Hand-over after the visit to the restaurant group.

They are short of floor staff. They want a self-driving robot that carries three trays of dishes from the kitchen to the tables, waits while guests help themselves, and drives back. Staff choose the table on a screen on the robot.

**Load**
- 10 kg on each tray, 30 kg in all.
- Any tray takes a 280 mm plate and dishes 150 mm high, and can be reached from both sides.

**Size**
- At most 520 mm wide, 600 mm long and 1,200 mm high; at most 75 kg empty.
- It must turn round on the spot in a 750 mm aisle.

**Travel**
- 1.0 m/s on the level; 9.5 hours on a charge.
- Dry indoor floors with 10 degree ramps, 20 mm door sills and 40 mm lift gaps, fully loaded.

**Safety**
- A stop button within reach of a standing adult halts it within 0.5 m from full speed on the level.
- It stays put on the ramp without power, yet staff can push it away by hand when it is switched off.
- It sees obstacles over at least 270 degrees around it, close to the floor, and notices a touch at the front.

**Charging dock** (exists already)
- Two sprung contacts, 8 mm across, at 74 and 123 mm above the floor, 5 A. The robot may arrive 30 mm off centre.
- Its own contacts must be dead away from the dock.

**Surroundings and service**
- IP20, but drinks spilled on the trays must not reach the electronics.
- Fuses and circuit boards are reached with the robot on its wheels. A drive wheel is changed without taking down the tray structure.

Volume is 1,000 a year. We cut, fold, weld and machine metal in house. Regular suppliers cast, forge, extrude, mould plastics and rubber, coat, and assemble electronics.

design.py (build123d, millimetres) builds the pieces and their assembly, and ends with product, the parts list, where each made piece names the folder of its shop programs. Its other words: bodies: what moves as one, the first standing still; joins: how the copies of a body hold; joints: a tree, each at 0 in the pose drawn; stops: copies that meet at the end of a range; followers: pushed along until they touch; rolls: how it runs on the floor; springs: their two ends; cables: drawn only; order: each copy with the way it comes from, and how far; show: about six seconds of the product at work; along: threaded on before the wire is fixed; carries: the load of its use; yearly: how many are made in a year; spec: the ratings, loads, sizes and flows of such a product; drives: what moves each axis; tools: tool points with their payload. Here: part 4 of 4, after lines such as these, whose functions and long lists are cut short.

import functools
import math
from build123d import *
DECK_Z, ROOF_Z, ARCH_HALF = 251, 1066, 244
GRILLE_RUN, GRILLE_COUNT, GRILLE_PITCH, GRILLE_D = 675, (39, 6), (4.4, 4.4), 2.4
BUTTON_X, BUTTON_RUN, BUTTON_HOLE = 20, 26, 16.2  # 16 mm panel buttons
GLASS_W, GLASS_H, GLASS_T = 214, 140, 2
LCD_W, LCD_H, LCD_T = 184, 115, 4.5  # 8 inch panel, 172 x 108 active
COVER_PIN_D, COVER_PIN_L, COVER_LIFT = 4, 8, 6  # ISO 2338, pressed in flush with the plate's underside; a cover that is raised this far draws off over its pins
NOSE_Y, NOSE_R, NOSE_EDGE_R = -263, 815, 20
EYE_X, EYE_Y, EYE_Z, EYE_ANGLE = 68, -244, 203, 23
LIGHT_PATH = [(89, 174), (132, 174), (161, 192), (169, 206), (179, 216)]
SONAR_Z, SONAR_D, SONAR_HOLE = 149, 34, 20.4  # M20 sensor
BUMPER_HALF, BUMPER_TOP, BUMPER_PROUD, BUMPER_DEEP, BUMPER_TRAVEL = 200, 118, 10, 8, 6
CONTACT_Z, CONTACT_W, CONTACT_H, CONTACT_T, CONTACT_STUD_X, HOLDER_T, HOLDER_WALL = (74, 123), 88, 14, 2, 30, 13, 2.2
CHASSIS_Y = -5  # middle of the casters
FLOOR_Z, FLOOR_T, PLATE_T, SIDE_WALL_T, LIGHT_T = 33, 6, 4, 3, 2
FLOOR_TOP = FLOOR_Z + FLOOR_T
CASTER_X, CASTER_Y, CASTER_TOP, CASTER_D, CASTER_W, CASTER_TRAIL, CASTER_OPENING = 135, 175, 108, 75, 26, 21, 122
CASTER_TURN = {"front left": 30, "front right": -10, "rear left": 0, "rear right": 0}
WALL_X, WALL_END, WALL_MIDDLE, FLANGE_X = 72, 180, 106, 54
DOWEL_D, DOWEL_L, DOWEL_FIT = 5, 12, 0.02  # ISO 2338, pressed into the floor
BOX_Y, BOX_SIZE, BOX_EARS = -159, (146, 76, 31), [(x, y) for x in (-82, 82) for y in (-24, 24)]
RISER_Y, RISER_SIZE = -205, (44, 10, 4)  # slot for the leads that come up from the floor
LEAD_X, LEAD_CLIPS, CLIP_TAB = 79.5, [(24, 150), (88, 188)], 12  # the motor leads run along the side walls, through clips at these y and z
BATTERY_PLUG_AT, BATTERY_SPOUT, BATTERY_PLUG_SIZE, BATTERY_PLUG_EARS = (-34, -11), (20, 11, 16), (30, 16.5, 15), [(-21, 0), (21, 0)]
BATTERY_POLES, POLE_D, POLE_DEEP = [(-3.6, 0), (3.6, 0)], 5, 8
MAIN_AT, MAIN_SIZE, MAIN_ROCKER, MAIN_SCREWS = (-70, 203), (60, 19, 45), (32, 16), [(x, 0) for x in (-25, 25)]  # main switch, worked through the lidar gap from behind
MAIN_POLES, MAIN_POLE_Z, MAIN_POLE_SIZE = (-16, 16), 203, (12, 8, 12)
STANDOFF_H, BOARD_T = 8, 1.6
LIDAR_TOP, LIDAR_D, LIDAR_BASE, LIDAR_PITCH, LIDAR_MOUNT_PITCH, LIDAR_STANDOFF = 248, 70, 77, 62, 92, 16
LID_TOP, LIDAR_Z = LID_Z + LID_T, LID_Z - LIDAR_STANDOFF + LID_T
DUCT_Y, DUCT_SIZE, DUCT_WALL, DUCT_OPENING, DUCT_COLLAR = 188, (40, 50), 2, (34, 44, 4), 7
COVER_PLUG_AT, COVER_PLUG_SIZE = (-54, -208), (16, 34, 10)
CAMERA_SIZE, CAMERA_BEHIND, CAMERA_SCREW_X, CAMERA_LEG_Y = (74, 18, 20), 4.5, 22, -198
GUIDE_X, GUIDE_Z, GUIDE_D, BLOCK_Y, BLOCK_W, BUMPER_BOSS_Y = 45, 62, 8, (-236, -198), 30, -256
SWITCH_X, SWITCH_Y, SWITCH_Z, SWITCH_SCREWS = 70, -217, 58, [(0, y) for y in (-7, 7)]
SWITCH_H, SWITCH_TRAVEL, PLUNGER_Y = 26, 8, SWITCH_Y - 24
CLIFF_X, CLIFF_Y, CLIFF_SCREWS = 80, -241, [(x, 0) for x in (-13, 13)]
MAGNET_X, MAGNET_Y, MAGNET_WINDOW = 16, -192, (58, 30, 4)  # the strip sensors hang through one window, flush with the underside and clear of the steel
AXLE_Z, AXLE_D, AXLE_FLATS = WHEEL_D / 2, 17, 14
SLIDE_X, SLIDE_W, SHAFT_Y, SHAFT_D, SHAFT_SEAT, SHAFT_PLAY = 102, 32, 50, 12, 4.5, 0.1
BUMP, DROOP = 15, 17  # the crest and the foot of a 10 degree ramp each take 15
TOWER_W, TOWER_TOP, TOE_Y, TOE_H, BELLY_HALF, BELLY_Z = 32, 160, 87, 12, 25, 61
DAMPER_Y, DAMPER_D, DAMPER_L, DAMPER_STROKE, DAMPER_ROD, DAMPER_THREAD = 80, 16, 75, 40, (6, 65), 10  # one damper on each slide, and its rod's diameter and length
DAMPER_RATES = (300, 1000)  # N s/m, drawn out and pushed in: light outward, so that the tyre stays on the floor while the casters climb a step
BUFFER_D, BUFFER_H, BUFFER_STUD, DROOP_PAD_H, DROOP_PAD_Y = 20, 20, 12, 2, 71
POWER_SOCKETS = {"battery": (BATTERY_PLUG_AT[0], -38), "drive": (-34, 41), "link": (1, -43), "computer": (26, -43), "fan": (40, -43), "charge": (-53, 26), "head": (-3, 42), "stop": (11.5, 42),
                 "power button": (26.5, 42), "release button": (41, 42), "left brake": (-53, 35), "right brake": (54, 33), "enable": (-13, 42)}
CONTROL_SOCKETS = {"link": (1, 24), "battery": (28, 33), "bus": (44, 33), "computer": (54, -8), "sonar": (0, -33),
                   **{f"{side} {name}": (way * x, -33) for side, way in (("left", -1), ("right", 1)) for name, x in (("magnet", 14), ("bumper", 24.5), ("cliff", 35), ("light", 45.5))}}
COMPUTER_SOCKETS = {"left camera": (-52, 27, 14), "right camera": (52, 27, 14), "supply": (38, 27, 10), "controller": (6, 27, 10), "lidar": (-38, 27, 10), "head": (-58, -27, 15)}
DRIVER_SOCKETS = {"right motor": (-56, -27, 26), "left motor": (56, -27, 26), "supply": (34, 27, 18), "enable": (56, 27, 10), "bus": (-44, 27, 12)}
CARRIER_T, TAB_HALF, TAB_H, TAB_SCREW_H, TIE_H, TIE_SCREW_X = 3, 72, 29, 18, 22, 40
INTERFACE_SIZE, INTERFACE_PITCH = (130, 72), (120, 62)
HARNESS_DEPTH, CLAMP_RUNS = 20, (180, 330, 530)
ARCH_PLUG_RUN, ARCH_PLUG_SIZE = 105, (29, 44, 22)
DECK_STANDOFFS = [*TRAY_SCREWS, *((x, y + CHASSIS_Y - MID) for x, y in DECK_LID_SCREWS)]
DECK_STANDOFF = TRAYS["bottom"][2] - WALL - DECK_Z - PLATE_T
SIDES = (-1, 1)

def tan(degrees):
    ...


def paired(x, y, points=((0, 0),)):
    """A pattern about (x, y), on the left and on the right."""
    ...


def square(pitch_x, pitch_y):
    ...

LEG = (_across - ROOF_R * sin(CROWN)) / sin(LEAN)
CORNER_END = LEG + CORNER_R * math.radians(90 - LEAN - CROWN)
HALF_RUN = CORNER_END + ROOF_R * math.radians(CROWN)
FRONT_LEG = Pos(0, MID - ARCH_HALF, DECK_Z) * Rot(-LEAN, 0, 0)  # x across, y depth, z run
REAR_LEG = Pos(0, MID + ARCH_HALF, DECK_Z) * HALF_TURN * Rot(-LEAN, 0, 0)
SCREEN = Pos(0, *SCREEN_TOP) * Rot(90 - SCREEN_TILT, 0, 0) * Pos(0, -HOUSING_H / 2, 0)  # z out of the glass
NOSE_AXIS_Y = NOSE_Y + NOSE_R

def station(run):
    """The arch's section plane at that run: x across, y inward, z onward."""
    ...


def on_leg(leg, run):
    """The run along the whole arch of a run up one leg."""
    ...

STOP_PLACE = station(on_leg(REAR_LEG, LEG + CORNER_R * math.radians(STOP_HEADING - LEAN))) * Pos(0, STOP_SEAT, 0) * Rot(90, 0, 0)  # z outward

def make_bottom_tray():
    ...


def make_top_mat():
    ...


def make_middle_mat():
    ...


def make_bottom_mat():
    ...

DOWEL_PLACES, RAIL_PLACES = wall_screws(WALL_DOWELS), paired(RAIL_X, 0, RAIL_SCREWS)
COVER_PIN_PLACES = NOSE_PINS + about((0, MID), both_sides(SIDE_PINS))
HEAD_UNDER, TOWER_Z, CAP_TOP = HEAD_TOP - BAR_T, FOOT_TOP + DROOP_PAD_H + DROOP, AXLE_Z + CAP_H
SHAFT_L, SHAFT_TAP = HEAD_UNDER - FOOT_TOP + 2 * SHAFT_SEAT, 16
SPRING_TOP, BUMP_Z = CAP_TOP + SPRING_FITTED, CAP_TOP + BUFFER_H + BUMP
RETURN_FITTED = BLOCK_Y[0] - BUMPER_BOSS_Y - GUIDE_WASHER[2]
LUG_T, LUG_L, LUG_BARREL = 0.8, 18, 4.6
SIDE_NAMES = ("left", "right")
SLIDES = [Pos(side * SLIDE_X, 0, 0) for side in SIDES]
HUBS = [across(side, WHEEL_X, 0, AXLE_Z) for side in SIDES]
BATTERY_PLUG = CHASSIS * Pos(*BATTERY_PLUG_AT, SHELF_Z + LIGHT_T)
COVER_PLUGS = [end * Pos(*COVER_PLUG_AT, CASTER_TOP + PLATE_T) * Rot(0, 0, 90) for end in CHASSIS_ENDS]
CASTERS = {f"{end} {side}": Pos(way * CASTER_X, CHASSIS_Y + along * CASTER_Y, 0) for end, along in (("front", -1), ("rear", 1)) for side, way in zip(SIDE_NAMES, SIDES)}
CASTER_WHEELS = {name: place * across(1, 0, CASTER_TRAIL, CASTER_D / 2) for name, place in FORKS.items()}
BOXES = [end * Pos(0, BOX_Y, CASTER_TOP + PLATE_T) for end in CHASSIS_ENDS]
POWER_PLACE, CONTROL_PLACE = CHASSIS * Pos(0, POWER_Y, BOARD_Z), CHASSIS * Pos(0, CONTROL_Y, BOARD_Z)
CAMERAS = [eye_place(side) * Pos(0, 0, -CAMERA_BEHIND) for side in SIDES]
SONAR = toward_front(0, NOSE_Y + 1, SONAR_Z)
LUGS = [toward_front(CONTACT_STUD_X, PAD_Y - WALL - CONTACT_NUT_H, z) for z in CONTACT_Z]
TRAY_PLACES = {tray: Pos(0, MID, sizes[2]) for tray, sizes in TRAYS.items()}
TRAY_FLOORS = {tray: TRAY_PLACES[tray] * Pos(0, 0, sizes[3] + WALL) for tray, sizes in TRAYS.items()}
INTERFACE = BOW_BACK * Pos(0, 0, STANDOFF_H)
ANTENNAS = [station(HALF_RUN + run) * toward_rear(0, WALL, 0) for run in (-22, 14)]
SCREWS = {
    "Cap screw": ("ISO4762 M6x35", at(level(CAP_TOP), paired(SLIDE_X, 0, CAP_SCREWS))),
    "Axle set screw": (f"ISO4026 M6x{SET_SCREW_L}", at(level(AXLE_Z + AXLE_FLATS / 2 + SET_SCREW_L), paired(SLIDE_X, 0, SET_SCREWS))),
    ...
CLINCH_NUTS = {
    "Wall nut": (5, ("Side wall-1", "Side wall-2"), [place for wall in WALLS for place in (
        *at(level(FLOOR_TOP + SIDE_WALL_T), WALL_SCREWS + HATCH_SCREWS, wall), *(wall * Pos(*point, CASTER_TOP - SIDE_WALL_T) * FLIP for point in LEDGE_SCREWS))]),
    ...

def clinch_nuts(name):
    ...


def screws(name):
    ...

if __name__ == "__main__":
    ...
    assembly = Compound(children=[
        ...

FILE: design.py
        TRAY_PLACES["bottom"] * make_bottom_tray(),  # Bottom tray-1
        TRAY_FLOORS["top"] * make_top_mat(),  # Top mat-1
        TRAY_FLOORS["middle"] * make_middle_mat(),  # Middle mat-1
        TRAY_FLOORS["bottom"] * make_bottom_mat(),  # Bottom mat-1

        *clinch_nuts("Wall nut"),  # Wall nut
        *clinch_nuts("Frame nut"),  # Frame nut
        *clinch_nuts("Caster nut"),  # Caster nut
        *clinch_nuts("Shelf nut"),  # Shelf nut
        *clinch_nuts("Camera bracket nut"),  # Camera bracket nut
        *screws("Cap screw"),  # Cap screw
        *screws("Axle set screw"),  # Axle set screw
        *screws("Lower shaft screw"),  # Lower shaft screw
        *screws("Upper shaft screw"),  # Upper shaft screw
        *screws("Slide foot screw"),  # Slide foot screw
        *screws("Slide head screw"),  # Slide head screw
        *screws("Module screw"),  # Module screw
        *screws("Damper screw"),  # Damper screw
        *screws("Rail screw"),  # Rail screw
        *screws("Main switch screw"),  # Main switch screw
        *screws("Strap screw"),  # Strap screw
        *screws("Lid screw"),  # Lid screw
        *screws("Deck lid screw"),  # Deck lid screw
        *screws("Lead clip screw"),  # Lead clip screw
        *screws("Battery plug screw"),  # Battery plug screw
        *screws("Hatch screw"),  # Hatch screw
        *screws("Block screw"),  # Block screw
        *screws("Cover block screw"),  # Cover block screw
        *screws("Sensor screw"),  # Sensor screw
        *screws("Cradle screw"),  # Cradle screw
        *screws("Spring post screw"),  # Spring post screw
        *screws("Fan screw"),  # Fan screw
        *screws("Wall screw"),  # Wall screw
        *screws("Caster screw"),  # Caster screw
        *screws("Ledge screw"),  # Ledge screw
        *screws("Board screw"),  # Board screw
        *screws("Shelf screw"),  # Shelf screw
        *screws("Box screw"),  # Box screw
        *screws("Lidar screw"),  # Lidar screw
        *screws("Lidar mount screw"),  # Lidar mount screw
        *screws("Camera screw"),  # Camera screw
        *screws("Camera bracket screw"),  # Camera bracket screw
        *screws("Lower post screw"),  # Lower post screw
        *screws("Top plate screw"),  # Top plate screw
        *screws("Front cover screw"),  # Front cover screw
        *screws("Rear cover screw"),  # Rear cover screw
        *screws("Lower cover screw"),  # Lower cover screw
        *screws("Top screw"),  # Top screw
        *screws("Upper post screw"),  # Upper post screw
        *screws("Foot screw"),  # Foot screw
        *screws("Interface screw"),  # Interface screw
        *screws("Speaker screw"),  # Speaker screw
        *screws("Bow screw"),  # Bow screw
        *screws("Front shell screw"),  # Front shell screw
        *screws("Head shell screw"),  # Head shell screw
        *screws("Rear shell screw"),  # Rear shell screw
        *screws("Roof screw"),  # Roof screw
        *screws("Housing screw"),  # Housing screw
        *screws("Roof liner screw"),  # Roof liner screw
        *screws("Tie screw"),  # Tie screw
        *screws("Liner screw"),  # Liner screw
        *screws("Carrier screw"),  # Carrier screw
        *screws("Bottom tray screw"),  # Bottom tray screw
        *screws("Tray screw"),  # Tray screw
    ])


# ---------------------------------------------------------------- the product
def made(material, finish, *names):
    return {name: {"folder": name.lower().replace(" ", "_"), "material": material, "finish": finish} for name in names}


def bought(what, finish, material, grams, **more):
    return {"bought": what, "finish": finish, "material": material, "grams": grams, **more}


def thread(male, d, pitch, start, end):
    return {"male": male, "d": d, "pitch": pitch, "from": list(start), "to": list(end)}


def tapped_m3(points):
    return [thread(False, 3, 0.5, (x, y, 0), (x, y, 7)) for x, y in points]


def named(piece, *numbers):
    return [f"{piece}-{number}" for number in numbers]


def all_of(piece, count):
    return named(piece, *range(1, count + 1))


def spot(place):
    return [round(v, 3) for v in place.position]


def way(place, local=(0, 0, 1)):
    return [round(v, 5) for v in (place * Pos(*local)).position - place.position]


UP, DOWN, FRONT, REAR, RIGHT, LEFT = [0, 0, 1], [0, 0, -1], [0, -1, 0], [0, 1, 0], [1, 0, 0], [-1, 0, 0]


def put(names, source=None, travel=60):
    step = {"put": [names] if isinstance(names, str) else names}
    return {**step, "from": list(source), "travel": travel} if source else step


def slid(name, *path):
    return {"put": [name], "path": [list(move) for move in path]}


def drive(name, numbers=None, in_arch=0):
    """The steps that drive a set of screws, one for each direction. Those in the arch come in from its open side, in_arch from their seats."""
    places, steps = SCREWS[name][1], {}
    length = float(SCREWS[name][0].split("x")[1])
    for number in numbers or range(1, len(places) + 1):
        steps.setdefault(tuple(way(places[number - 1])), []).append(f"{name}-{number}")
    if in_arch:
        return [{"put": names, "path": [[in_arch * v for v in source], SIDEWAYS]} for source, names in steps.items()]
    return [put(names, source, length + 12) for source, names in steps.items()]


def clinched(name, sheet):
    """The steps that press a sheet's nuts in, one for each direction."""
    _, sheets, places = CLINCH_NUTS[name]
    steps = {}
    for k, place in enumerate(places):
        if sheets[k * len(sheets) // len(places)] == sheet:
            steps.setdefault(tuple(way(place)), []).append(f"{name}-{k + 1}")
    return [put(names, source, 10) for source, names in steps.items()]


def aside(name, steps, source, travel):
    """A group that is built aside, and then put in."""
    return [{"group": name, "steps": steps}, put(f"@{name}", source, travel)]


def hub_fixed(k):
    return [*(f"{piece}-{k}" for piece in ("Hub stator", "Hub winding", "Hub brake", "Hub encoder")), *named("Hub bearing", 2 * k - 1, 2 * k)]


def hub_turning(k):
    return [f"{piece}-{k}" for piece in ("Hub rotor", "Hub magnets", "Tyre")]


def drive_module(k):
    """Built on the bench: its head closes over the spring, which then presses the carrier onto the droop pads. It goes in from the side, and comes out the same way."""
    pair, four = (2 * k - 1, 2 * k), range(4 * k - 3, 4 * k + 1)
    carrier = [put(f"Wheel carrier-{k}"), put(named("Slide bushing", *four[::2]), DOWN, 40), put(named("Slide bushing", *four[1::2]), UP, 40),
               put(hub_fixed(k) + hub_turning(k), UP, 180), put(f"Axle cap-{k}", UP, 100), *drive("Cap screw", four), *drive("Axle set screw", pair),
               put(f"Bump buffer-{k}", UP, 90), put([f"Damper tube-{k}", f"Damper rod-{k}"], UP, 90)]
    head = [put(f"Slide head-{k}"), put(f"Spring post-{k}", DOWN, 30), *drive("Spring post screw", [k])]
    return aside(f"drive module {k}", [
        put(f"Slide foot-{k}"), put(named("Droop pad", *pair), UP, 20), put(named("Slide shaft", *pair), UP, 20), *drive("Lower shaft screw", pair),
        *aside(f"carrier {k}", carrier, UP, 220), put(f"Wheel spring-{k}", UP, 120), *aside(f"head {k}", head, UP, 80), *drive("Upper shaft screw", pair),
        *drive("Damper screw", [k])], (LEFT, RIGHT)[k - 1], 170)


def side_wall(k):
    fan = [put("Fan-1", RIGHT), *drive("Fan screw")] if k == 2 else []
    return aside(f"wall {k}", [put(f"Side wall-{k}"), *clinched("Wall nut", f"Side wall-{k}"), put(named("Lead clip", 2 * k - 1, 2 * k), (LEFT, RIGHT)[k - 1], 30),
                               *drive("Lead clip screw", (2 * k - 1, 2 * k)), *fan], UP, 200)


def caster_frame(k):
    casters = [put([f"{piece}-{n}" for piece in ("Caster plate", "Caster fork", "Caster wheel")], DOWN) for n in (2 * k - 1, 2 * k)]
    for_leads = [put("Riser grommet-1", UP, 20), put("Front plug-1", UP, 20)] if k == 1 else [put("Charging plug-1", UP, 20)]
    frame = f"Caster frame-{k}"
    return aside(f"frame {k}", [put(frame), *clinched("Frame nut", frame), *clinched("Caster nut", frame), *for_leads, *casters,
                                *drive("Caster screw", range(8 * k - 7, 8 * k + 1))], UP, 240)


FRONT_OUT, REAR_OUT, SCREEN_OUT = way(FRONT_LEG, FRONT), way(REAR_LEG, FRONT), way(SCREEN)
SIDEWAYS, ARCH_ROOM = [480, 0, 0], 70

ORDER = [
    put("Floor-1"), put(all_of("Dowel", len(DOWEL_PLACES)), UP, 20), put(named("Module block", 1, 2, 3, 4), UP), *drive("Slide foot screw"),
    put(all_of("Guide block", 2), UP), *drive("Block screw"), put(all_of("Cover block", 2), UP), *drive("Cover block screw"),
    put(all_of("Cliff sensor", 2), UP), *(put([f"Bumper switch-{k}", f"Switch plunger-{k}"], UP) for k in (1, 2)), *drive("Sensor screw"), put(all_of("Magnetic sensor", 2), UP),
    *side_wall(1), *side_wall(2), *drive("Wall screw"),
    *caster_frame(1), *caster_frame(2), *drive("Ledge screw"),
    *aside("shelf", [put("Board shelf-1"), put(all_of("Board standoff", 8), DOWN, 20), *clinched("Shelf nut", "Board shelf-1"), put(named("Battery pad", 5, 6, 7, 8), DOWN, 20),
                     put(["Battery plug-1", *all_of("Battery pin", 2)], UP, 30), *drive("Battery plug screw")], UP, 100),
    *drive("Shelf screw"), put(["Navigation computer-1", "Motor driver-1"], UP, 120), *drive("Box screw"),
    *aside("top plate", [
        put("Top plate-1"), put(all_of("Cover pin", len(COVER_PIN_PLACES)), UP, 20), put("Duct grommet-1", DOWN, 20), put(all_of("Post", 4), UP), *drive("Lower post screw"),
        put("Main switch-1", DOWN), *drive("Main switch screw"),
        *aside("cameras", [put("Camera bracket-1"), *clinched("Camera bracket nut", "Camera bracket-1"), put(all_of("Depth camera", 2), UP), *drive("Camera screw")], DOWN, 60),
        *drive("Camera bracket screw")], UP, 80),
    *drive("Top plate screw"), put(named("Module block", 5, 6), LEFT, 150), put(named("Module block", 7, 8), RIGHT, 150), *drive("Slide head screw"),
    *drive_module(1), *drive_module(2), *drive("Module screw"), put("Wheel rail-1", LEFT), put("Wheel rail-2", RIGHT), *drive("Rail screw"),
    put("Top cover-1", UP), *drive("Top screw"), put("Lid gasket-1", UP), put("Cable duct-1", UP),
    put("Deck plate-1", UP), *drive("Upper post screw"), put("Duct grommet-2", UP, 20), put(all_of("Deck standoff", len(DECK_STANDOFFS)), UP, 120), put("Deck cover-1", UP, 130),
    put(named("Upright", 1, 2), way(FRONT_LEG), 130), put(named("Upright", 3, 4), way(REAR_LEG), 130), *drive("Foot screw"),
    *aside("bow", [put("Roof bow-1"), put(all_of("Interface standoff", 4), [-v for v in SCREEN_OUT], 20), put("Interface board-1", SCREEN_OUT), *drive("Interface screw"),
                   put(all_of("Speaker", 2), FRONT_OUT), *drive("Speaker screw")], UP, 130),
    *drive("Bow screw"), put(["Front shell-1"], FRONT_OUT, 80), put("Head shell-1", FRONT_OUT, 160), *drive("Front shell screw", in_arch=ARCH_ROOM), *drive("Head shell screw", in_arch=ARCH_ROOM),
    *aside("rear shell", [put("Rear shell-1"), put(["Push button-1", "Release button-1"], REAR_OUT), put(all_of("Push button nut", 2) + all_of("Cable clamp", 3), [-v for v in REAR_OUT])],
           REAR_OUT, 100),
    *drive("Rear shell screw", in_arch=ARCH_ROOM), slid("Arch plug-1", way(REAR_LEG, (0, 60, 0)), SIDEWAYS),
    *aside("roof", [put("Roof cover-1"), put(all_of("Antenna", 2), DOWN, 120)], UP, 130), *drive("Roof screw", in_arch=ARCH_ROOM),
    put("Stop button-1", way(STOP_PLACE), 80), slid("Stop button nut-1", way(STOP_PLACE, (0, 0, -70)), SIDEWAYS),
    *aside("screen", [put("Screen housing-1"), put("Display-1", SCREEN_OUT)], SCREEN_OUT, 120), *drive("Housing screw", in_arch=ARCH_ROOM),
    slid("Roof liner-1", [0, 0, -280], SIDEWAYS), *drive("Roof liner screw", in_arch=ARCH_ROOM),
    *(slid(f"Tie plate-{k}", [0, 20 if k < 3 else -20, 0], SIDEWAYS) for k in (1, 2, 3, 4)), *drive("Tie screw", in_arch=ARCH_ROOM),
    slid("Front liner-1", [0, 30, 0], SIDEWAYS), slid("Rear liner-1", [0, -30, 0], SIDEWAYS), *drive("Liner screw", in_arch=ARCH_ROOM),
    # each carrier comes in below its place, where the arch is 4 wider, and rises between the tie plates
    *(step for tray, screws_of in (("Middle", (1, 2, 5, 6)), ("Top", (3, 4, 7, 8)))
      for step in (slid(f"{tray} carrier-1", [0, 0, -40], SIDEWAYS), *drive("Carrier screw", screws_of, in_arch=ARCH_ROOM))),
    slid("Middle tray-1", [0, 0, TAB_H + 2], SIDEWAYS), slid("Top tray-1", [0, 0, TAB_H + 2], SIDEWAYS), *drive("Tray screw", in_arch=ARCH_ROOM),

    # the boards go in through the deck of the finished robot, and are reached the same way for service
    *(slid(name, [0, 0, 170], SIDEWAYS) for name in ("Power board-1", "Motion controller-1")), *drive("Board screw", in_arch=170),
    {"group": "lidar", "steps": [put("Lidar mount-1"), put(all_of("Lidar standoff", 4), DOWN, 20), put("Lidar-1", UP), *drive("Lidar screw"),
                                 put("Lidar lid-1", UP), *drive("Lidar mount screw"), put("Lidar seal-1", UP)]},
    slid("@lidar", [0, 0, 120], SIDEWAYS), *drive("Lid screw", in_arch=120), slid("Deck lid-1", [0, 0, 20], SIDEWAYS), *drive("Deck lid screw", in_arch=ARCH_ROOM),
    put("Bottom tray-1", RIGHT, 480), *drive("Bottom tray screw", in_arch=ARCH_ROOM),
    *(slid(f"{tray} mat-1", [0, 0, 40], SIDEWAYS) for tray in ("Bottom", "Middle", "Top")),
    # the base covers go on under the finished arch, and come off the same way: behind them lie the drive modules, the driver and the computer
    {"group": "front", "steps": [
        put("Base front-1"), put(["Left light guide-1", "Right light guide-1"], FRONT), put(["Left LED strip-1", "Right LED strip-1"], REAR, 140),
        put(all_of("Window rim", 2), FRONT), put(all_of("Depth window", 2), FRONT), put("Ultrasonic sensor-1", FRONT), put("Ultrasonic sensor nut-1", REAR, 140)]},
    slid("@front", [0, 0, COVER_LIFT], [0, -160, 0]), *drive("Front cover screw"),
    *aside("bumper", [put("Bumper-1"), put(all_of("Bumper insert", 2), REAR, 30), put(all_of("Guide pin", 2), REAR, 30), put(all_of("Bumper spring", 2), REAR, 70),
                      put(all_of("Guide washer", 2), REAR, 60)], FRONT, 100),
    put(all_of("Guide clip", 2), DOWN, 40),
    *aside("rear", [
        put("Base rear-1"), put(all_of("Contact holder", 2), REAR),
        *(step for k in (1, 2) for step in aside(f"contact {k}", [put(f"Contact bar-{k}"), put(named("Contact stud", 2 * k - 1, 2 * k), REAR, 40)], REAR, 40)),
        put(all_of("Contact nut", 4), FRONT, 40), put(all_of("Cable lug", 2), FRONT, 40), put(all_of("Lug nut", 2), FRONT, 40)], REAR, 80),
    *drive("Rear cover screw"), *(slid(f"Side cover-{k}", [0, 0, COVER_LIFT], [side * 60, 0, 0]) for k, side in enumerate(SIDES, 1)), *drive("Lower cover screw"),
    # the battery goes in last and mates its plug as it rises, so nothing is live before; it comes out the same way
    *aside("battery", [put("Battery hatch-1"), put("Battery cradle-1", UP, 30), *drive("Cradle screw"), put(named("Battery pad", 1, 2, 3, 4), UP, 70), put("Battery-1", UP, 70),
                       put("Battery strap-1", UP, 130), *drive("Strap screw")], DOWN, 170),
    *drive("Hatch screw"),
]


def cable(d, finish, *corners, first="chassis"):
    """A lead through these corners, each rounded to three diameters and a little more."""
    points = [corner.position if isinstance(corner, Location) else Vector(*corner) for corner in corners]
    ways = [(b - a).normalized() for a, b in zip(points, points[1:])]
    route = [(points[0], ways[0])]
    for point, before, after in zip(points[1:], ways, ways[1:]):
        reach = 3.1 * d * tan(before.get_angle(after) / 2)
        route += [(point - before * reach, before), (point + after * reach, after)] if reach > 1 else [(point, (before + after).normalized())]
    route.append((points[-1], ways[-1]))
    route = [step for k, step in enumerate(route) if not k or (step[0] - route[k - 1][0]).length > 0.8]
    return {"d": d, "finish": finish, "through": [["chassis" if k else first, [round(v, 1) for v in point], [round(v, 3) for v in heading]] for k, (point, heading) in enumerate(route)]}


def plug(place, socket, rise, z, dx=0):
    """The two corners of a lead that rises from a socket to the height z."""
    x, y, low = (place * Pos(*socket[:2], rise)).position
    return [(x + dx, y, low), (x + dx, y, z)]


def power(name, z, dx=0):
    return plug(POWER_PLACE, POWER_SOCKETS[name], BOARD_T + (12 if name in ("battery", "drive") else 5), z, dx)


def control(name, z):
    return plug(CONTROL_PLACE, CONTROL_SOCKETS[name], BOARD_T + 5, z)


def computer(name, z):
    return plug(BOXES[0], COMPUTER_SOCKETS[name], BOX_SIZE[2], z)[::-1]


def driver(name, z, dx=0):
    return plug(BOXES[1], DRIVER_SOCKETS[name], BOX_SIZE[2], z, dx)[::-1]


def riser(x, z, low=92):
    """Down through the front frame's slot."""
    return [(x, CHASSIS_Y + RISER_Y, z), (x, CHASSIS_Y + RISER_Y, low)]


def to_the_arch(x, lane_z):
    """Through the duct to the lower half of the arch's plug."""
    return [(x, DUCT_Y + 12, lane_z), (x, DUCT_Y + 12, DECK_Z + 22), *up_the_arch(x, ARCH_PLUG_RUN - ARCH_PLUG_SIZE[1] / 2 - 20, ARCH_PLUG_RUN - ARCH_PLUG_SIZE[1] / 2)]


def up_the_arch(x, *runs):
    """Between the rear uprights."""
    return [REAR_LEG * Pos(-x, HARNESS_DEPTH, run) for run in runs]


def to_the_main_switch(pole, lane):
    """Under the lidar, and over the sill of the rear frame to one terminal."""
    x, face = MAIN_AT[0] + pole, MAIN_AT[1] - MAIN_SIZE[1] / 2 - MAIN_POLE_SIZE[1]
    return [(lane, 60, 198), (lane, 95, MAIN_POLE_Z + 3), (x, 150, MAIN_POLE_Z), (x, face, MAIN_POLE_Z)]


def cover_plug(k, dx, end, reach):
    """The two corners of a lead that leaves a cover's plug at its inner (-1) or outer (1) end."""
    return [COVER_PLUGS[k] * Pos(dx, end * (COVER_PLUG_SIZE[1] / 2 + out), 5) for out in (0, reach)]


def front_lead(d, finish, socket, dx, *onward):
    """From the controller to the front plug, and on to the base front in a loop that lets the cover stand 100 off."""
    x, y, _ = cover_plug(0, dx, 1, 14)[1].position
    lane = 183 + dx
    return [cable(d, finish, *control(socket, lane), (CONTROL_SOCKETS[socket][0], -150, lane), (x, y, lane), *cover_plug(0, dx, 1, 14)[::-1]),
            cable(d, finish, *cover_plug(0, dx, -1, 10), (-27, y, 132 + dx), (-27, -224 + dx, 132 + dx), (104 - dx, -224 + dx, 132 + dx), (104 - dx, -224 + dx, 168 + dx), *onward)]


def over_the_roof(x):
    runs = [on_leg(REAR_LEG, run) for run in (LEG, LEG + 40, LEG + 80, LEG + 120, CORNER_END + 10, HALF_RUN, HALF_RUN + 85)]
    return [*(station(run) * Pos(x, HARNESS_DEPTH, 0) for run in runs), INTERFACE * Pos(x, 50, 6), INTERFACE * Pos(x, 35, 6)]


def motor_lead(side, name):
    """Forward out of the axle's inner end, back in a loop that takes the wheel's travel, and over the sill of the rear frame, whose window passes the plug."""
    (low_y, low_z), (high_y, high_z) = LEAD_CLIPS
    corners = [(-AXLE_D / 2, AXLE_Z), (-60, AXLE_Z), (-60, low_z), (low_y + 18, low_z), (high_y - 16, high_z), (140, high_z)]
    return cable(7, "black rubber", *((side * LEAD_X, y, z) for y, z in corners), *driver(f"{name} motor", high_z), first=f"{name} carrier")


def side_leads(side, name):
    light_x, light_z = LIGHT_PATH[0]
    light_y = NOSE_AXIS_Y - math.sqrt((NOSE_R - 4) ** 2 - light_x ** 2)
    camera = CAMERAS[side > 0]
    return [
        motor_lead(side, name),
        cable(2.5, "red plastic", *driver(f"{name} motor", 177, -side * 9)[::-1], *power(f"{name} brake", 177)[::-1]),
        cable(4, "black rubber", camera * Pos(0, 1.5, -CAMERA_SIZE[2]), camera * Pos(0, 1.5, -CAMERA_SIZE[2] - 24), *computer(f"{name} camera", EYE_Z + 1.5)),
        cable(2.5, "grey plastic", *control(f"{name} magnet", 178), *riser(side * 6, 178), (side * MAGNET_X, MAGNET_Y, 66), (side * MAGNET_X, MAGNET_Y, FLOOR_TOP + 3)),
        cable(2.5, "grey plastic", *control(f"{name} bumper", 178), *riser(side * 11, 178, 80), (side * SWITCH_X, SWITCH_Y + 10, 80), (side * SWITCH_X, SWITCH_Y + 10, FLOOR_TOP + SWITCH_H)),
        cable(2.5, "grey plastic", *control(f"{name} cliff", 178), *riser(side * 16, 178, 85), (side * 50, -215, 85), (side * CLIFF_X, CLIFF_Y + 2, 76), (side * CLIFF_X, CLIFF_Y + 2, FLOOR_TOP + 13)),
        *front_lead(2.5, "white plastic", f"{name} light", side * 4, (side * light_x - 12 * (side > 0), -224 + side * 4, 168 + side * 4), (side * light_x, light_y, light_z)),
        cable(2, "red plastic", *(FRONT_LEG * Pos(side * x, depth, GRILLE_RUN + run) for x, depth, run in ((74, 4, 8), (92, 4, 8), (92, 17, 14))),
              *(INTERFACE * Pos(side * x, y, 4) for x, y in ((84, -48), (80, -20), (INTERFACE_SIZE[0] / 2 - 2, -20)))),
        cable(1.2, "black plastic", ANTENNAS[side > 0] * Pos(side * 6, 0, 1), ANTENNAS[side > 0] * Pos(side * 6, 0, 5), station(HALF_RUN - 60) * Pos(side * 6, 8, 0),
              station(HALF_RUN - 100) * Pos(side * 6, 14, 0), INTERFACE * Pos(side * 6, 48, 6), INTERFACE * Pos(side * 6, 35, 6)),
    ]


def button_leads(name, side, lane):
    top, x = ARCH_PLUG_TOP, side * 11
    return [cable(2.5, "grey plastic", *power(name, lane), (x, 150, lane), *to_the_arch(x, lane)),
            cable(2.5, "grey plastic", *up_the_arch(x, top, top + 14), *up_the_arch(side * 27, top + 14, 70), *up_the_arch(side * BUTTON_X, 50, BUTTON_RUN + 7))]


ARCH_PLUG_TOP = ARCH_PLUG_RUN + ARCH_PLUG_SIZE[1] / 2
HUB_MOTOR = "6.5 inch brushless servo hub motor, 24 V 200 W, 7 N m, 4096-count encoder, spring-applied twin-disc brake 10 N m, IP65"
CASTER = "swivel plate caster, 75 mm nylon wheel with a polyurethane tread, ball races, 60 kg"
BLIND_MATE = "blind-mate battery connector with floating contacts, two poles of 40 A and CAN"
DAMPER = f"hydraulic damper {DAMPER_D} x {DAMPER_STROKE} stroke, M5 ends, {DAMPER_RATES[0]} N s/m out and {DAMPER_RATES[1]} in"
LIMIT_SWITCH = f"plunger limit switch, normally closed, opens at 1.5 of {SWITCH_TRAVEL} mm travel, 24 V 1 A"
STEEL, STRONG_STEEL, BLACK, WHITE = "galvanised steel DX51D", "structural steel S355", "#141416 plastic", "#f2f2f4 paint"

# Supply rails
#   25.6 V from the battery (20 Ah, 30 A), through its blind-mate plug, the main switch and the 30 A fuse of the power board. Off the dock, the main switch isolates the standing robot, whatever the controller does.
#   The charging bars feed that rail with 5 A through a 10 A fuse and a diode: they charge a flat or switched-off robot, are dead off the dock, and the controller reads them ahead of the diode.
#   25.6 V drive, 20 A peak, from the drive relay to the motor driver. A small relay first fills the driver's capacitors through 10 ohm (2.6 A); the controller
#   closes the drive relay once it reads the rail within 1 V of the battery, and refuses to start if the rail stays up after a stop.
#   25.6 V brakes, 0.7 A behind a 2 A fuse of their own ahead of the main fuse, from the brake relay or from the release button.
#   The release button lifts the brakes only while it is held, also with the robot off, and drops the drives meanwhile. For a longer push the controller lifts them, at a tap on the screen, up to 0.5 m/s.
#   12 V 5 A from the power board, 3.4 A at most in use: navigation computer with its USB sensors, interface board, fan, relay coils.
#   5 V 3 A from the power board: motion controller, light strips, small sensors. The controller makes its own 3.3 V.
#   The power button starts both converters and the controller holds them on. It lets go at 5% of charge, which keeps 25 Wh for releasing the brakes.
# Stop button
#   One contact feeds the coils of all three relays, the second the driver's safe-stop input, the third the release button: nothing lifts the brakes against the stop button.
#   Stop category 1: the driver ramps down in 0.8 s (0.4 m from 1 m/s, 1.25 m/s2; the casters lift at 2.1 or more), then the relays drop by themselves, and the brakes close on standing wheels.
#   The brakes (2 x 10 N m, 242 N) hold the loaded robot on 10 degrees (162 N). On a slope the inertial sensor limits the speed to 0.3 m/s, and the stop takes 0.12 m.
#   If the supply fails at 1 m/s the brakes alone stop it, loaded, in 0.2 m; it then nods by up to 7 degrees, until the slides reach their droop pads, and the dampers set it down.
# Loads and inputs
#   Each hub motor: one 7 mm lead (three phases of 1.5 mm2, six signal cores, two brake cores) to its channel of the driver; the brake cores go on from that plug to the power board.
#   Driver and battery gauge (charge, current, temperature): CAN from the controller. Controller: serial lead to the computer, and a 14-core link to the power board.
#   Lidar and both depth cameras: USB to the computer. The cameras find a drop from 0.5 m ahead; the cliff sensors back them up at creeping speed.
#   Cliff and magnetic sensors and bumper switches: one lead each to the controller. Ultrasonic sensor and light strips: likewise, through the front plug.
#   Interface board: 12 V and Ethernet up the rear leg; it drives the display, both speakers and both antennas. Stop, power and release buttons, and the fan: leads to the power board.
#   All leads are plugged at the boards through the deck, before the lidar lid goes on. Those of the arch end in the arch plug, behind the rear liner; those of the covers in a plug at each end of the chassis.
CABLES = [
    cable(4, "black plastic", *plug(BATTERY_PLUG, BATTERY_POLES[0], BATTERY_PLUG_SIZE[2], 192), *power("battery", 192, BATTERY_POLES[0][0])[::-1]),
    cable(4, "red plastic", *plug(BATTERY_PLUG, BATTERY_POLES[1], BATTERY_PLUG_SIZE[2], 198), (-42, 20, 198), *to_the_main_switch(MAIN_POLES[0], -42)),
    cable(4, "red plastic", *power("battery", 198, BATTERY_POLES[1][0]), *to_the_main_switch(MAIN_POLES[1], -30)),
    cable(2.5, "#6a3fa0 plastic", *plug(BATTERY_PLUG, (11, 0), BATTERY_PLUG_SIZE[2], 179), *control("battery", 179)[::-1]),
    cable(2.5, "#e0b400 plastic", *power("enable", 183), *driver("enable", 183)),
    *(cable(4, finish, *power("drive", 192, dx), *driver("supply", 192, dx)) for dx, finish in ((3.6, "red plastic"), (-3.6, "black plastic"))),
    *(lead for dx, finish, z, lug in zip((-2.5, 2.5), ("black plastic", "red plastic"), CONTACT_Z, LUGS) for lead in (
        cable(3, finish, *power("charge", 201, dx), (dx - 48, 104, 201), (dx + 20, 140, 174), (90, CHASSIS_Y - COVER_PLUG_AT[1] - dx, 166), *cover_plug(1, dx, 1, 19)[::-1]),
        cable(3, finish, *cover_plug(1, dx, -1, 60), (-23 - 4 * dx, 234, 128), (-70 - 4 * dx, 238, z + 20), (-70 - 4 * dx, 241, z), (-22, 241, z),  # a loop that lets the base rear stand 100 off
              lug * Pos(-LUG_L - 14, 0, LUG_BARREL / 2), lug * Pos(-LUG_L, 0, LUG_BARREL / 2)))),
    cable(4, "grey plastic", *power("link", 184), *control("link", 184)[::-1]),
    cable(3.5, "black plastic", *power("computer", 190), *computer("supply", 190)),
    cable(2, "red plastic", *power("fan", 178), (62, CHASSIS_Y, 178), (WALL_X, CHASSIS_Y, 178)),
    cable(3.5, "#6a3fa0 plastic", *control("bus", 192), *driver("bus", 192)),
    cable(3, "grey plastic", *control("computer", 196), *computer("controller", 196)),
    *front_lead(3, "grey plastic", "sonar", 0, (40, -224, 168), (20, -222, SONAR_Z), SONAR * Pos(0, 0, -38), SONAR * Pos(0, 0, -24)),
    cable(3.5, "black rubber", (0, 0, LIDAR_Z), (0, 0, 197), (0, 40, 197), (44, 40, 197), (44, -80, 200), *computer("lidar", 200)),  # a loop that lets the lid lie on the deck
    cable(5, "#2b6cb0 plastic", *computer("head", 186)[::-1], (-58, -130, 197), (-58, 140, 197), *to_the_arch(-5.5, 197)),
    cable(5, "#2b6cb0 plastic", *up_the_arch(-5.5, ARCH_PLUG_TOP, 640), *up_the_arch(-19, 690), *over_the_roof(-19)),
    cable(4, "black plastic", *power("head", 192), *to_the_arch(0, 192)),
    cable(4, "black plastic", *up_the_arch(0, ARCH_PLUG_TOP, 640), *up_the_arch(19, 690), *over_the_roof(19)),
    cable(4.5, "#e0b400 plastic", *power("stop", 188), *to_the_arch(5, 188)),
    cable(4.5, "#e0b400 plastic", *up_the_arch(5, ARCH_PLUG_TOP, 550, 580), REAR_LEG * Pos(-5, 26, 620), REAR_LEG * Pos(0, 26, LEG), station(on_leg(REAR_LEG, LEG + 35)) * Pos(0, 24, 0),
          station(on_leg(REAR_LEG, LEG + 63)) * Pos(0, 24, 0)),
    *button_leads("power button", 1, 184), *button_leads("release button", -1, 180),
    # the display's flat cable, 150 long, lies folded: it is plugged with the housing held 80 off
    cable(0.5, "#c87a2a plastic", INTERFACE * Pos(-49, 0, 3), *(SCREEN * Pos(x, 0, -depth) for x, depth in ((-90, 21), (-90, 16), (-42, 16), (-42, 11), (-90, 11), (-90, GLASS_T + LCD_T)))),
    *side_leads(-1, "left"), *side_leads(1, "right"),
]

product = {
    "name": "Restaurant tray delivery robot",
    "yearly": 1000,
    "pieces": {
        **made("ABS", WHITE, "Front shell", "Head shell", "Roof cover", "Rear shell", "Screen housing"),
        **made("ABS", "#2a2b2f plastic", "Front liner", "Rear liner", "Roof liner"),
        **made("ABS", BLACK, "Top tray", "Middle tray", "Bottom tray", "Deck cover", "Base front", "Base rear", "Side cover", "Top cover", "Bumper"),
        **made("PC-ABS V0", BLACK, "Contact holder"),
        **made("PC", "#19d8f0 plastic", "Left light guide", "Right light guide"),
        **made("acrylic", "#1d302e plastic", "Depth window"),
        **made("stainless steel 304", "stainless steel", "Window rim"),
        **made("silicone", "#3c3d42 rubber", "Top mat", "Middle mat", "Bottom mat"),
        **made("rubber EPDM", "black rubber", "Lidar seal", "Lid gasket"),
        **made("foam", "dark grey foam", "Battery pad"),
        **made("brass C260", "nickel", "Contact bar"),
        **made(STRONG_STEEL, "zinc steel", "Floor", "Battery hatch", "Deck plate"),
        **made(STEEL, "zinc steel", "Side wall", "Caster frame", "Top plate", "Battery cradle", "Battery strap", "Board shelf", "Camera bracket", "Tie plate"),
        **made("aluminium 5052-H32", "aluminium", "Lidar mount", "Deck lid", "Roof bow"),
        **made("aluminium 5052-H32", "black paint", "Top carrier", "Middle carrier", "Lidar lid"),
        **made("aluminium 6063-T6", "aluminium", "Upright"),
        **made("aluminium 6063-T6", "black anodised aluminium", "Cable duct"),
        **made("aluminium 6061-T6", "aluminium", "Wheel carrier", "Slide foot", "Slide head", "Axle cap", "Spring post", "Cover block", "Wheel rail", "Module block"),
        **made("free-cutting steel 11SMnPb30", "blackened steel", "Post"),
        **made("stainless steel 303", "stainless steel", "Guide pin"),
        **made("acetal (POM)", "black plastic", "Guide block"),
        **made("spring steel", "blackened steel", "Wheel spring", "Bumper spring"),
        **made("FR4", "green plastic", "Power board", "Motion controller"),
        "Hub stator": bought(HUB_MOTOR, "steel", "steel", 1100),
        "Hub winding": bought(HUB_MOTOR, "copper", "copper", 480),
        "Hub brake": bought(HUB_MOTOR, "blackened steel", "steel", 560),
        "Hub encoder": bought(HUB_MOTOR, "green plastic", "FR4", 10),
        "Hub bearing": bought(HUB_MOTOR, "steel", "steel", 39),
        "Hub rotor": bought(HUB_MOTOR, "dark grey paint", "aluminium", 1250),
        "Hub magnets": bought(HUB_MOTOR, "nickel", "steel", 200),
        "Tyre": bought(HUB_MOTOR, "black rubber", "rubber", 420),
        "Caster plate": bought(CASTER, "zinc steel", "steel", 220),
        "Caster fork": bought(CASTER, "blackened steel", "steel", 240),
        "Caster wheel": bought(CASTER, BLACK, "PA6", 130),
        "Slide shaft": bought(f"hardened linear shaft {SHAFT_D} g6 x {SHAFT_L:g}, both ends tapped M6", "chrome", "steel", 135,
                              threads=[thread(False, 6, 1, (0, 0, end), (0, 0, abs(end - SHAFT_TAP))) for end in (0, SHAFT_L)]),
        "Slide bushing": bought("linear ball bushing LM12UU, sealed", "steel", "steel", 42),
        "Dowel": {"bought": f"ISO2338 {DOWEL_D}x{DOWEL_L}"},
        "Cover pin": {"bought": f"ISO2338 {COVER_PIN_D}x{COVER_PIN_L}", "finish": "blackened steel"},
        "Bump buffer": bought(f"rubber buffer {BUFFER_D} x {BUFFER_H} with M6 stud", "black rubber", "rubber", 14, threads=[thread(True, 6, 1, (0, 0, 0), (0, 0, -BUFFER_STUD))]),
        "Damper tube": bought(DAMPER, "black paint", "steel", 60, threads=[thread(False, 5, 0.8, (0, 0, 0), (0, 0, -DAMPER_THREAD))]),
        "Damper rod": bought(DAMPER, "chrome", "steel", 18, threads=[thread(True, 5, 0.8, (0, 0, 0), (0, 0, -DAMPER_THREAD))]),
        "Droop pad": {"bought": f"FOOT 12x{DROOP_PAD_H}"},
        "Lead clip": bought("screw-mounted snap-in cable clip for 7 mm", "black plastic", "PA6", 1),
        "Battery plug": bought(BLIND_MATE, "black plastic", "PBT", 10),
        "Battery pin": bought(BLIND_MATE, "brass", "brass", 2),
        "Front plug": bought("keyed in-line connector pair, 10-way, 3 A, on an adhesive mount", "white plastic", "PA6", 6),
        "Charging plug": bought("keyed in-line connector pair, 2-way, 15 A, on an adhesive mount", "#e0b400 plastic", "PA6", 7),
        "Arch plug": bought("keyed in-line connector pair, 14-way, 5 A, with an RJ45 coupler, on an adhesive mount", "black plastic", "PA6", 22),
        "Riser grommet": bought("rubber edge grommet for a 44 x 10 opening", "black rubber", "rubber", 2),
        "Duct grommet": bought(f"rubber edge grommet with a {DUCT_COLLAR} mm collar, for a 34 x 44 opening", "black rubber", "rubber", 6),
        "Cable clamp": bought("self-adhesive hinged cable clamp, 16 x 5", "white plastic", "PA6", 2),
        "Cable lug": bought("crimp ring terminal M4, 2.5 mm2", "tin", "copper", 1),
        "Lug nut": {"bought": "ISO4032 M4"},
        "Battery": bought("LiFePO4 battery pack 25.6 V 20 Ah, with protection board, thermistor and CAN gauge", "#1f8fd0 plastic", "ABS", 5500),
        "Main switch": bought("rocker circuit breaker, one pole, 80 V DC 40 A, flat rocker with a panel seal", "black plastic", "PBT", 95,
                              threads=[thread(False, 3, 0.5, (x, y, 0), (x, y, -7)) for x, y in MAIN_SCREWS]),
        "Navigation computer": bought("navigation computer 12 V 15 W", "dark grey paint", "aluminium", 480),
        "Motor driver": bought("two-channel servo driver 24 V, 15 A rated and 30 A peak a channel, CAN, safe-stop-1 input (0.8 s ramp, torque off after 2 s)", "black paint", "aluminium", 430),
        "Fan": bought("fan 40 x 10, 12 V 1 W", "black plastic", "PBT", 15),
        "Lidar": bought("360 degree lidar, 30 m, 5 V 2 W", BLACK, "PC", 190, threads=tapped_m3(square(LIDAR_PITCH, LIDAR_PITCH))),
        "Depth camera": bought("depth camera 0.4 to 2 m, USB 5 V 2 W", "black paint", "aluminium", 45,
                               threads=[thread(False, 3, 0.5, (x, -CAMERA_SIZE[1] / 2, z), (x, 6 - CAMERA_SIZE[1] / 2, z)) for x, z in paired(CAMERA_SCREW_X, -CAMERA_SIZE[2] / 2)]),
        "Ultrasonic sensor": bought("ultrasonic range sensor M20, 5 V", BLACK, "PBT", 18, threads=[thread(True, 20, 1.5, (0, 0, 0), (0, 0, -24))]),
        "Ultrasonic sensor nut": {"bought": "ISO4035 M20x1.5"},
        "Cliff sensor": bought("infrared cliff sensor 5 V", "black plastic", "ABS", 6, threads=tapped_m3(CLIFF_SCREWS)),
        "Magnetic sensor": bought("magnetic strip sensor 5 V, self-adhesive", "black plastic", "ABS", 4),
        "Bumper switch": bought(LIMIT_SWITCH, "black plastic", "PBT", 12, threads=tapped_m3(SWITCH_SCREWS)),
        "Switch plunger": bought(LIMIT_SWITCH, "red plastic", "acetal", 1),
        "Bumper insert": {"bought": "INSERT M4x8"},
        "Guide washer": {"bought": "ISO7089 M8"},
        "Guide clip": {"bought": "DIN6799 6"},
        "Left LED strip": bought("side-bending LED strip 5 V 1 W, left", "white plastic", "PET", 2),
        "Right LED strip": bought("side-bending LED strip 5 V 1 W, right", "white plastic", "PET", 2),
        "Contact stud": {"bought": "STUD M4x25"},
        "Contact nut": {"bought": "ISO4032 M4"},
        "Board standoff": {"bought": f"STANDOFF M3x{STANDOFF_H}"},
        "Interface standoff": {"bought": f"STANDOFF M3x{STANDOFF_H}"},
        "Lidar standoff": {"bought": f"STANDOFF M3x{LIDAR_STANDOFF}"},
        "Deck standoff": bought(f"hexagon standoff M4 x {DECK_STANDOFF}, male and female", "zinc steel", "steel", 18,
                                threads=[thread(True, 4, 0.7, (0, 0, 0), (0, 0, -PLATE_T)), thread(False, 4, 0.7, (0, 0, DECK_STANDOFF), (0, 0, DECK_STANDOFF - 10))]),
        "Interface board": bought("Android interface board with 4G, Wi-Fi and amplifier, 12 V 8 W", "green plastic", "FR4", 110),
        "Display": bought("8 inch touch display 1280 x 800 with cover glass, 3 W", "#050507 plastic", "glass", 330),
        "Speaker": bought("box speaker 4 ohm 3 W", "black plastic", "ABS", 25),
        "Antenna": bought("self-adhesive 4G and Wi-Fi antenna", "black plastic", "PET", 2),
        "Stop button": bought("emergency stop button 22 mm, latching, three opening contacts, 36 V 2 A", "red plastic", "PA6", 45, threads=[thread(True, 22, 1, (0, 0, 0), (0, 0, -12))]),
        "Stop button nut": bought("ring nut M22 x 1", "black plastic", "PA6", 2, threads=[thread(False, 22, 1, (0, 0, 0), (0, 0, 5))]),
        **{name: bought(what, "stainless steel", "stainless steel", 14, threads=[thread(True, 16, 1, (0, 0, 0), (0, 0, -16))])
           for name, what in (("Push button", "momentary push button 16 mm, 36 V 2 A"), ("Release button", "momentary push button 16 mm, one closing and one opening contact, 36 V 2 A"))},
        "Push button nut": {"bought": "ISO4035 M16x1"},
        **{name: {"bought": f"CLINCH M{d}"} for name, (d, _, _) in CLINCH_NUTS.items()},
        # the machine screws are bought with a nylon locking patch, which their names leave out
        **{name: {"bought": size, **({"finish": "blackened steel"} if "cover" in name or name in ("Top screw", "Lid screw", "Carrier screw") else {})} for name, (size, _) in SCREWS.items()},
    },
    "bodies": {
        "chassis": ["Floor-1"],
        **{f"{side} carrier": [f"Wheel carrier-{k}", f"Axle cap-{k}", f"Bump buffer-{k}", f"Damper rod-{k}", *named("Axle set screw", 2 * k - 1, 2 * k),
                               *(f"{piece}-{n}" for piece in ("Slide bushing", "Cap screw") for n in range(4 * k - 3, 4 * k + 1)), *hub_fixed(k)]
           for k, side in enumerate(SIDE_NAMES, 1)},
        **{f"{side} wheel": hub_turning(k) for k, side in enumerate(SIDE_NAMES, 1)},
        **{f"{name} fork": [f"Caster fork-{k}"] for k, name in enumerate(CASTERS, 1)},
        **{f"{name} caster": [f"Caster wheel-{k}"] for k, name in enumerate(CASTERS, 1)},
        "bumper": ["Bumper-1", *all_of("Bumper insert", 2), *all_of("Guide pin", 2), *all_of("Guide clip", 2)],
        **{f"{side} plunger": [f"Switch plunger-{k}"] for k, side in enumerate(SIDE_NAMES, 1)},
    },

    "joins": [
        *([f"Slide bushing-{k}", f"Wheel carrier-{(k + 3) // 4}", "glue"] for k in range(1, 9)),
        *([name, "Floor-1", "press"] for name in all_of("Dowel", len(DOWEL_PLACES))),
        *([name, "Top plate-1", "press"] for name in all_of("Cover pin", len(COVER_PIN_PLACES))),
        # standoffs, studs and nuts are clinched: the sheet flows into a groove under their knurls
        *([name, "Board shelf-1", "press"] for name in all_of("Board standoff", 8)),
        *([name, "Lidar mount-1", "press"] for name in all_of("Lidar standoff", 4)),
        *([name, "Roof bow-1", "press"] for name in all_of("Interface standoff", 4)),
        *([f"Contact stud-{k}", f"Contact bar-{(k + 1) // 2}", "press"] for k in range(1, 5)),
        *([nut_name, sheet, "press"] for name, (_, sheets, _) in CLINCH_NUTS.items() for sheet in sheets for step in clinched(name, sheet) for nut_name in step["put"]),
        *([name, "Bumper-1", "press"] for name in all_of("Bumper insert", 2)),  # melted in by their knurls
        ["Riser grommet-1", "Caster frame-1", "snap"], ["Front plug-1", "Caster frame-1", "glue"], ["Charging plug-1", "Caster frame-2", "glue"], ["Lidar seal-1", "Lidar lid-1", "glue"],
        ["Lid gasket-1", "Top plate-1", "glue"],
        ["Duct grommet-1", "Top plate-1", "snap"], ["Duct grommet-2", "Deck plate-1", "snap"],
        *([name, "Rear shell-1", "glue"] for name in [*all_of("Cable clamp", 3), "Arch plug-1"]),
        *([name, "Floor-1", "glue"] for name in all_of("Magnetic sensor", 2)),
        *([f"Droop pad-{k}", f"Slide foot-{(k + 1) // 2}", "glue"] for k in range(1, 5)),
        *([f"Battery pad-{k}", "Battery cradle-1" if k < 5 else "Board shelf-1", "glue"] for k in range(1, 9)),
        *([name, "Base front-1", "glue"] for name in ["Left light guide-1", "Right light guide-1", *all_of("Depth window", 2), *all_of("Window rim", 2)]),
        *([f"{side} LED strip-1", f"{side} light guide-1", "glue"] for side in ("Left", "Right")),
        *([name, "Roof cover-1", "glue"] for name in all_of("Antenna", 2)),
        ["Display-1", "Screen housing-1", "glue"],  # double-sided tape, drawn without its thickness
        *([f"{tray} mat-1", f"{tray} tray-1", "rests"] for tray in ("Top", "Middle", "Bottom")),
    ],
    "joints": [
        *({"name": f"{side} suspension", "type": "slide", "on": "chassis", "moves": f"{side} carrier", "at": spot(slide * Pos(0, 0, (TOWER_Z + TOWER_TOP) / 2)), "axis": UP, "range": [-DROOP, BUMP]}
          for side, slide in zip(SIDE_NAMES, SLIDES)),
        *({"name": f"{side} drive", "type": "hinge", "on": f"{side} carrier", "moves": f"{side} wheel", "at": spot(hub), "axis": RIGHT} for side, hub in zip(SIDE_NAMES, HUBS)),
        *({"name": f"{name} swivel", "type": "hinge", "on": "chassis", "moves": f"{name} fork", "at": spot(place * Pos(0, 0, CASTER_TOP - 10)), "axis": UP} for name, place in CASTERS.items()),
        *({"name": f"{name} roll", "type": "hinge", "on": f"{name} fork", "moves": f"{name} caster", "at": spot(place), "axis": way(place)} for name, place in CASTER_WHEELS.items()),
        # struck off centre, the bumper also swings up to 1.5 degrees about the far pin
        {"name": "bump", "type": "slide", "on": "chassis", "moves": "bumper", "at": [0, sum(BLOCK_Y) / 2, GUIDE_Z], "axis": REAR, "range": [0, BUMPER_TRAVEL]},
        *({"name": f"{name} switch", "type": "slide", "on": "chassis", "moves": f"{name} plunger", "at": [side * SWITCH_X, SWITCH_Y - 10, SWITCH_Z], "axis": REAR, "range": [0, SWITCH_TRAVEL]}
          for name, side in zip(SIDE_NAMES, SIDES)),
    ],
    "stops": [
        *({"joint": f"{side} suspension", "at": BUMP, "between": [f"Bump buffer-{k}", f"Spring post-{k}"]} for k, side in enumerate(SIDE_NAMES, 1)),
        *({"joint": f"{side} suspension", "at": -DROOP, "between": [f"Wheel carrier-{k}", f"Droop pad-{2 * k}"]} for k, side in enumerate(SIDE_NAMES, 1)),
        {"joint": "bump", "at": 0, "between": ["Guide clip-1", "Guide block-1"]},
        {"joint": "bump", "at": BUMPER_TRAVEL, "between": ["Guide pin-1", "Guide washer-1"]},
        {"joint": "bump", "at": BUMPER_TRAVEL, "between": ["Bumper-1", "Caster frame-1"]},
    ],
    "followers": [{"joint": f"{side} switch", "between": [f"Switch plunger-{k}", "Bumper-1"], "toward": -1} for k, side in enumerate(SIDE_NAMES, 1)],
    "springs": [
        *({"copy": f"Wheel spring-{k}", "from": ["chassis", [side * SLIDE_X, 0, SPRING_TOP]], "to": [f"{SIDE_NAMES[k - 1]} carrier", [side * SLIDE_X, 0, CAP_TOP]]} for k, side in enumerate(SIDES, 1)),
        *({"copy": f"Bumper spring-{k}", "from": ["chassis", [side * GUIDE_X, BUMPER_BOSS_Y + RETURN_FITTED, GUIDE_Z]], "to": ["bumper", [side * GUIDE_X, BUMPER_BOSS_Y, GUIDE_Z]]} for k, side in enumerate(SIDES, 1)),
    ],
    "drives": [{"joint": f"{side} drive", "by": [f"Hub stator-{k}", f"Hub rotor-{k}"], "rated": 7, "peak": 18, "speed": 695, "brake": True} for k, side in enumerate(SIDE_NAMES, 1)],  # 1.0 m/s
    "rolls": {"along": FRONT, "wheels": [*([f"{side} drive", f"Tyre-{k}"] for k, side in enumerate(SIDE_NAMES, 1)), *([f"{name} roll", f"Caster wheel-{k}"] for k, name in enumerate(CASTERS, 1))]},
    "tools": [{"on": f"{tray.capitalize()} tray-1", "at": spot(place), "payload_kg": 10} for tray, place in TRAY_FLOORS.items()],
    "carries": [{"on": [f"{tray} tray-1"], "newtons": 100} for tray in ("Top", "Middle", "Bottom")],
    "cables": CABLES,
    "order": ORDER,
    "show": [
        {"move": {f"{name} swivel": -turn for name, turn in CASTER_TURN.items()}, "seconds": 0.5},
        {"move": {"roll": 700}, "seconds": 2},
        {"move": {"bump": BUMPER_TRAVEL}, "seconds": 0.4},
        {"move": {"bump": 0, **{f"{name} swivel": 180 - turn for name, turn in CASTER_TURN.items()}}, "seconds": 0.8},
        {"move": {"roll": 0}, "seconds": 2},
        {"move": {"left suspension": BUMP - 1, "right suspension": BUMP - 1}, "seconds": 0.4},
        {"move": {"left suspension": 0, "right suspension": 0}, "seconds": 0.4},
    ],
    "spec": {"size": [464, 544, 1088], "grams": 64000, "volts": 25.6, "watts": 50, "ip": 20, "run_hours": 9.5,  # watts: the mean over a shift
             "loads": [{"on": "Bumper-1", "newtons": 440, "way": REAR, "at": [0, NOSE_Y - BUMPER_PROUD, GUIDE_Z]},  # both drives at their peak
                       {"on": "Stop button-1", "newtons": 200, "way": way(STOP_PLACE, DOWN), "at": spot(STOP_PLACE * Pos(0, 0, 28))},
                       *({"joint": f"{side} drive", "newton_metres": 18} for side in SIDE_NAMES)]},
}
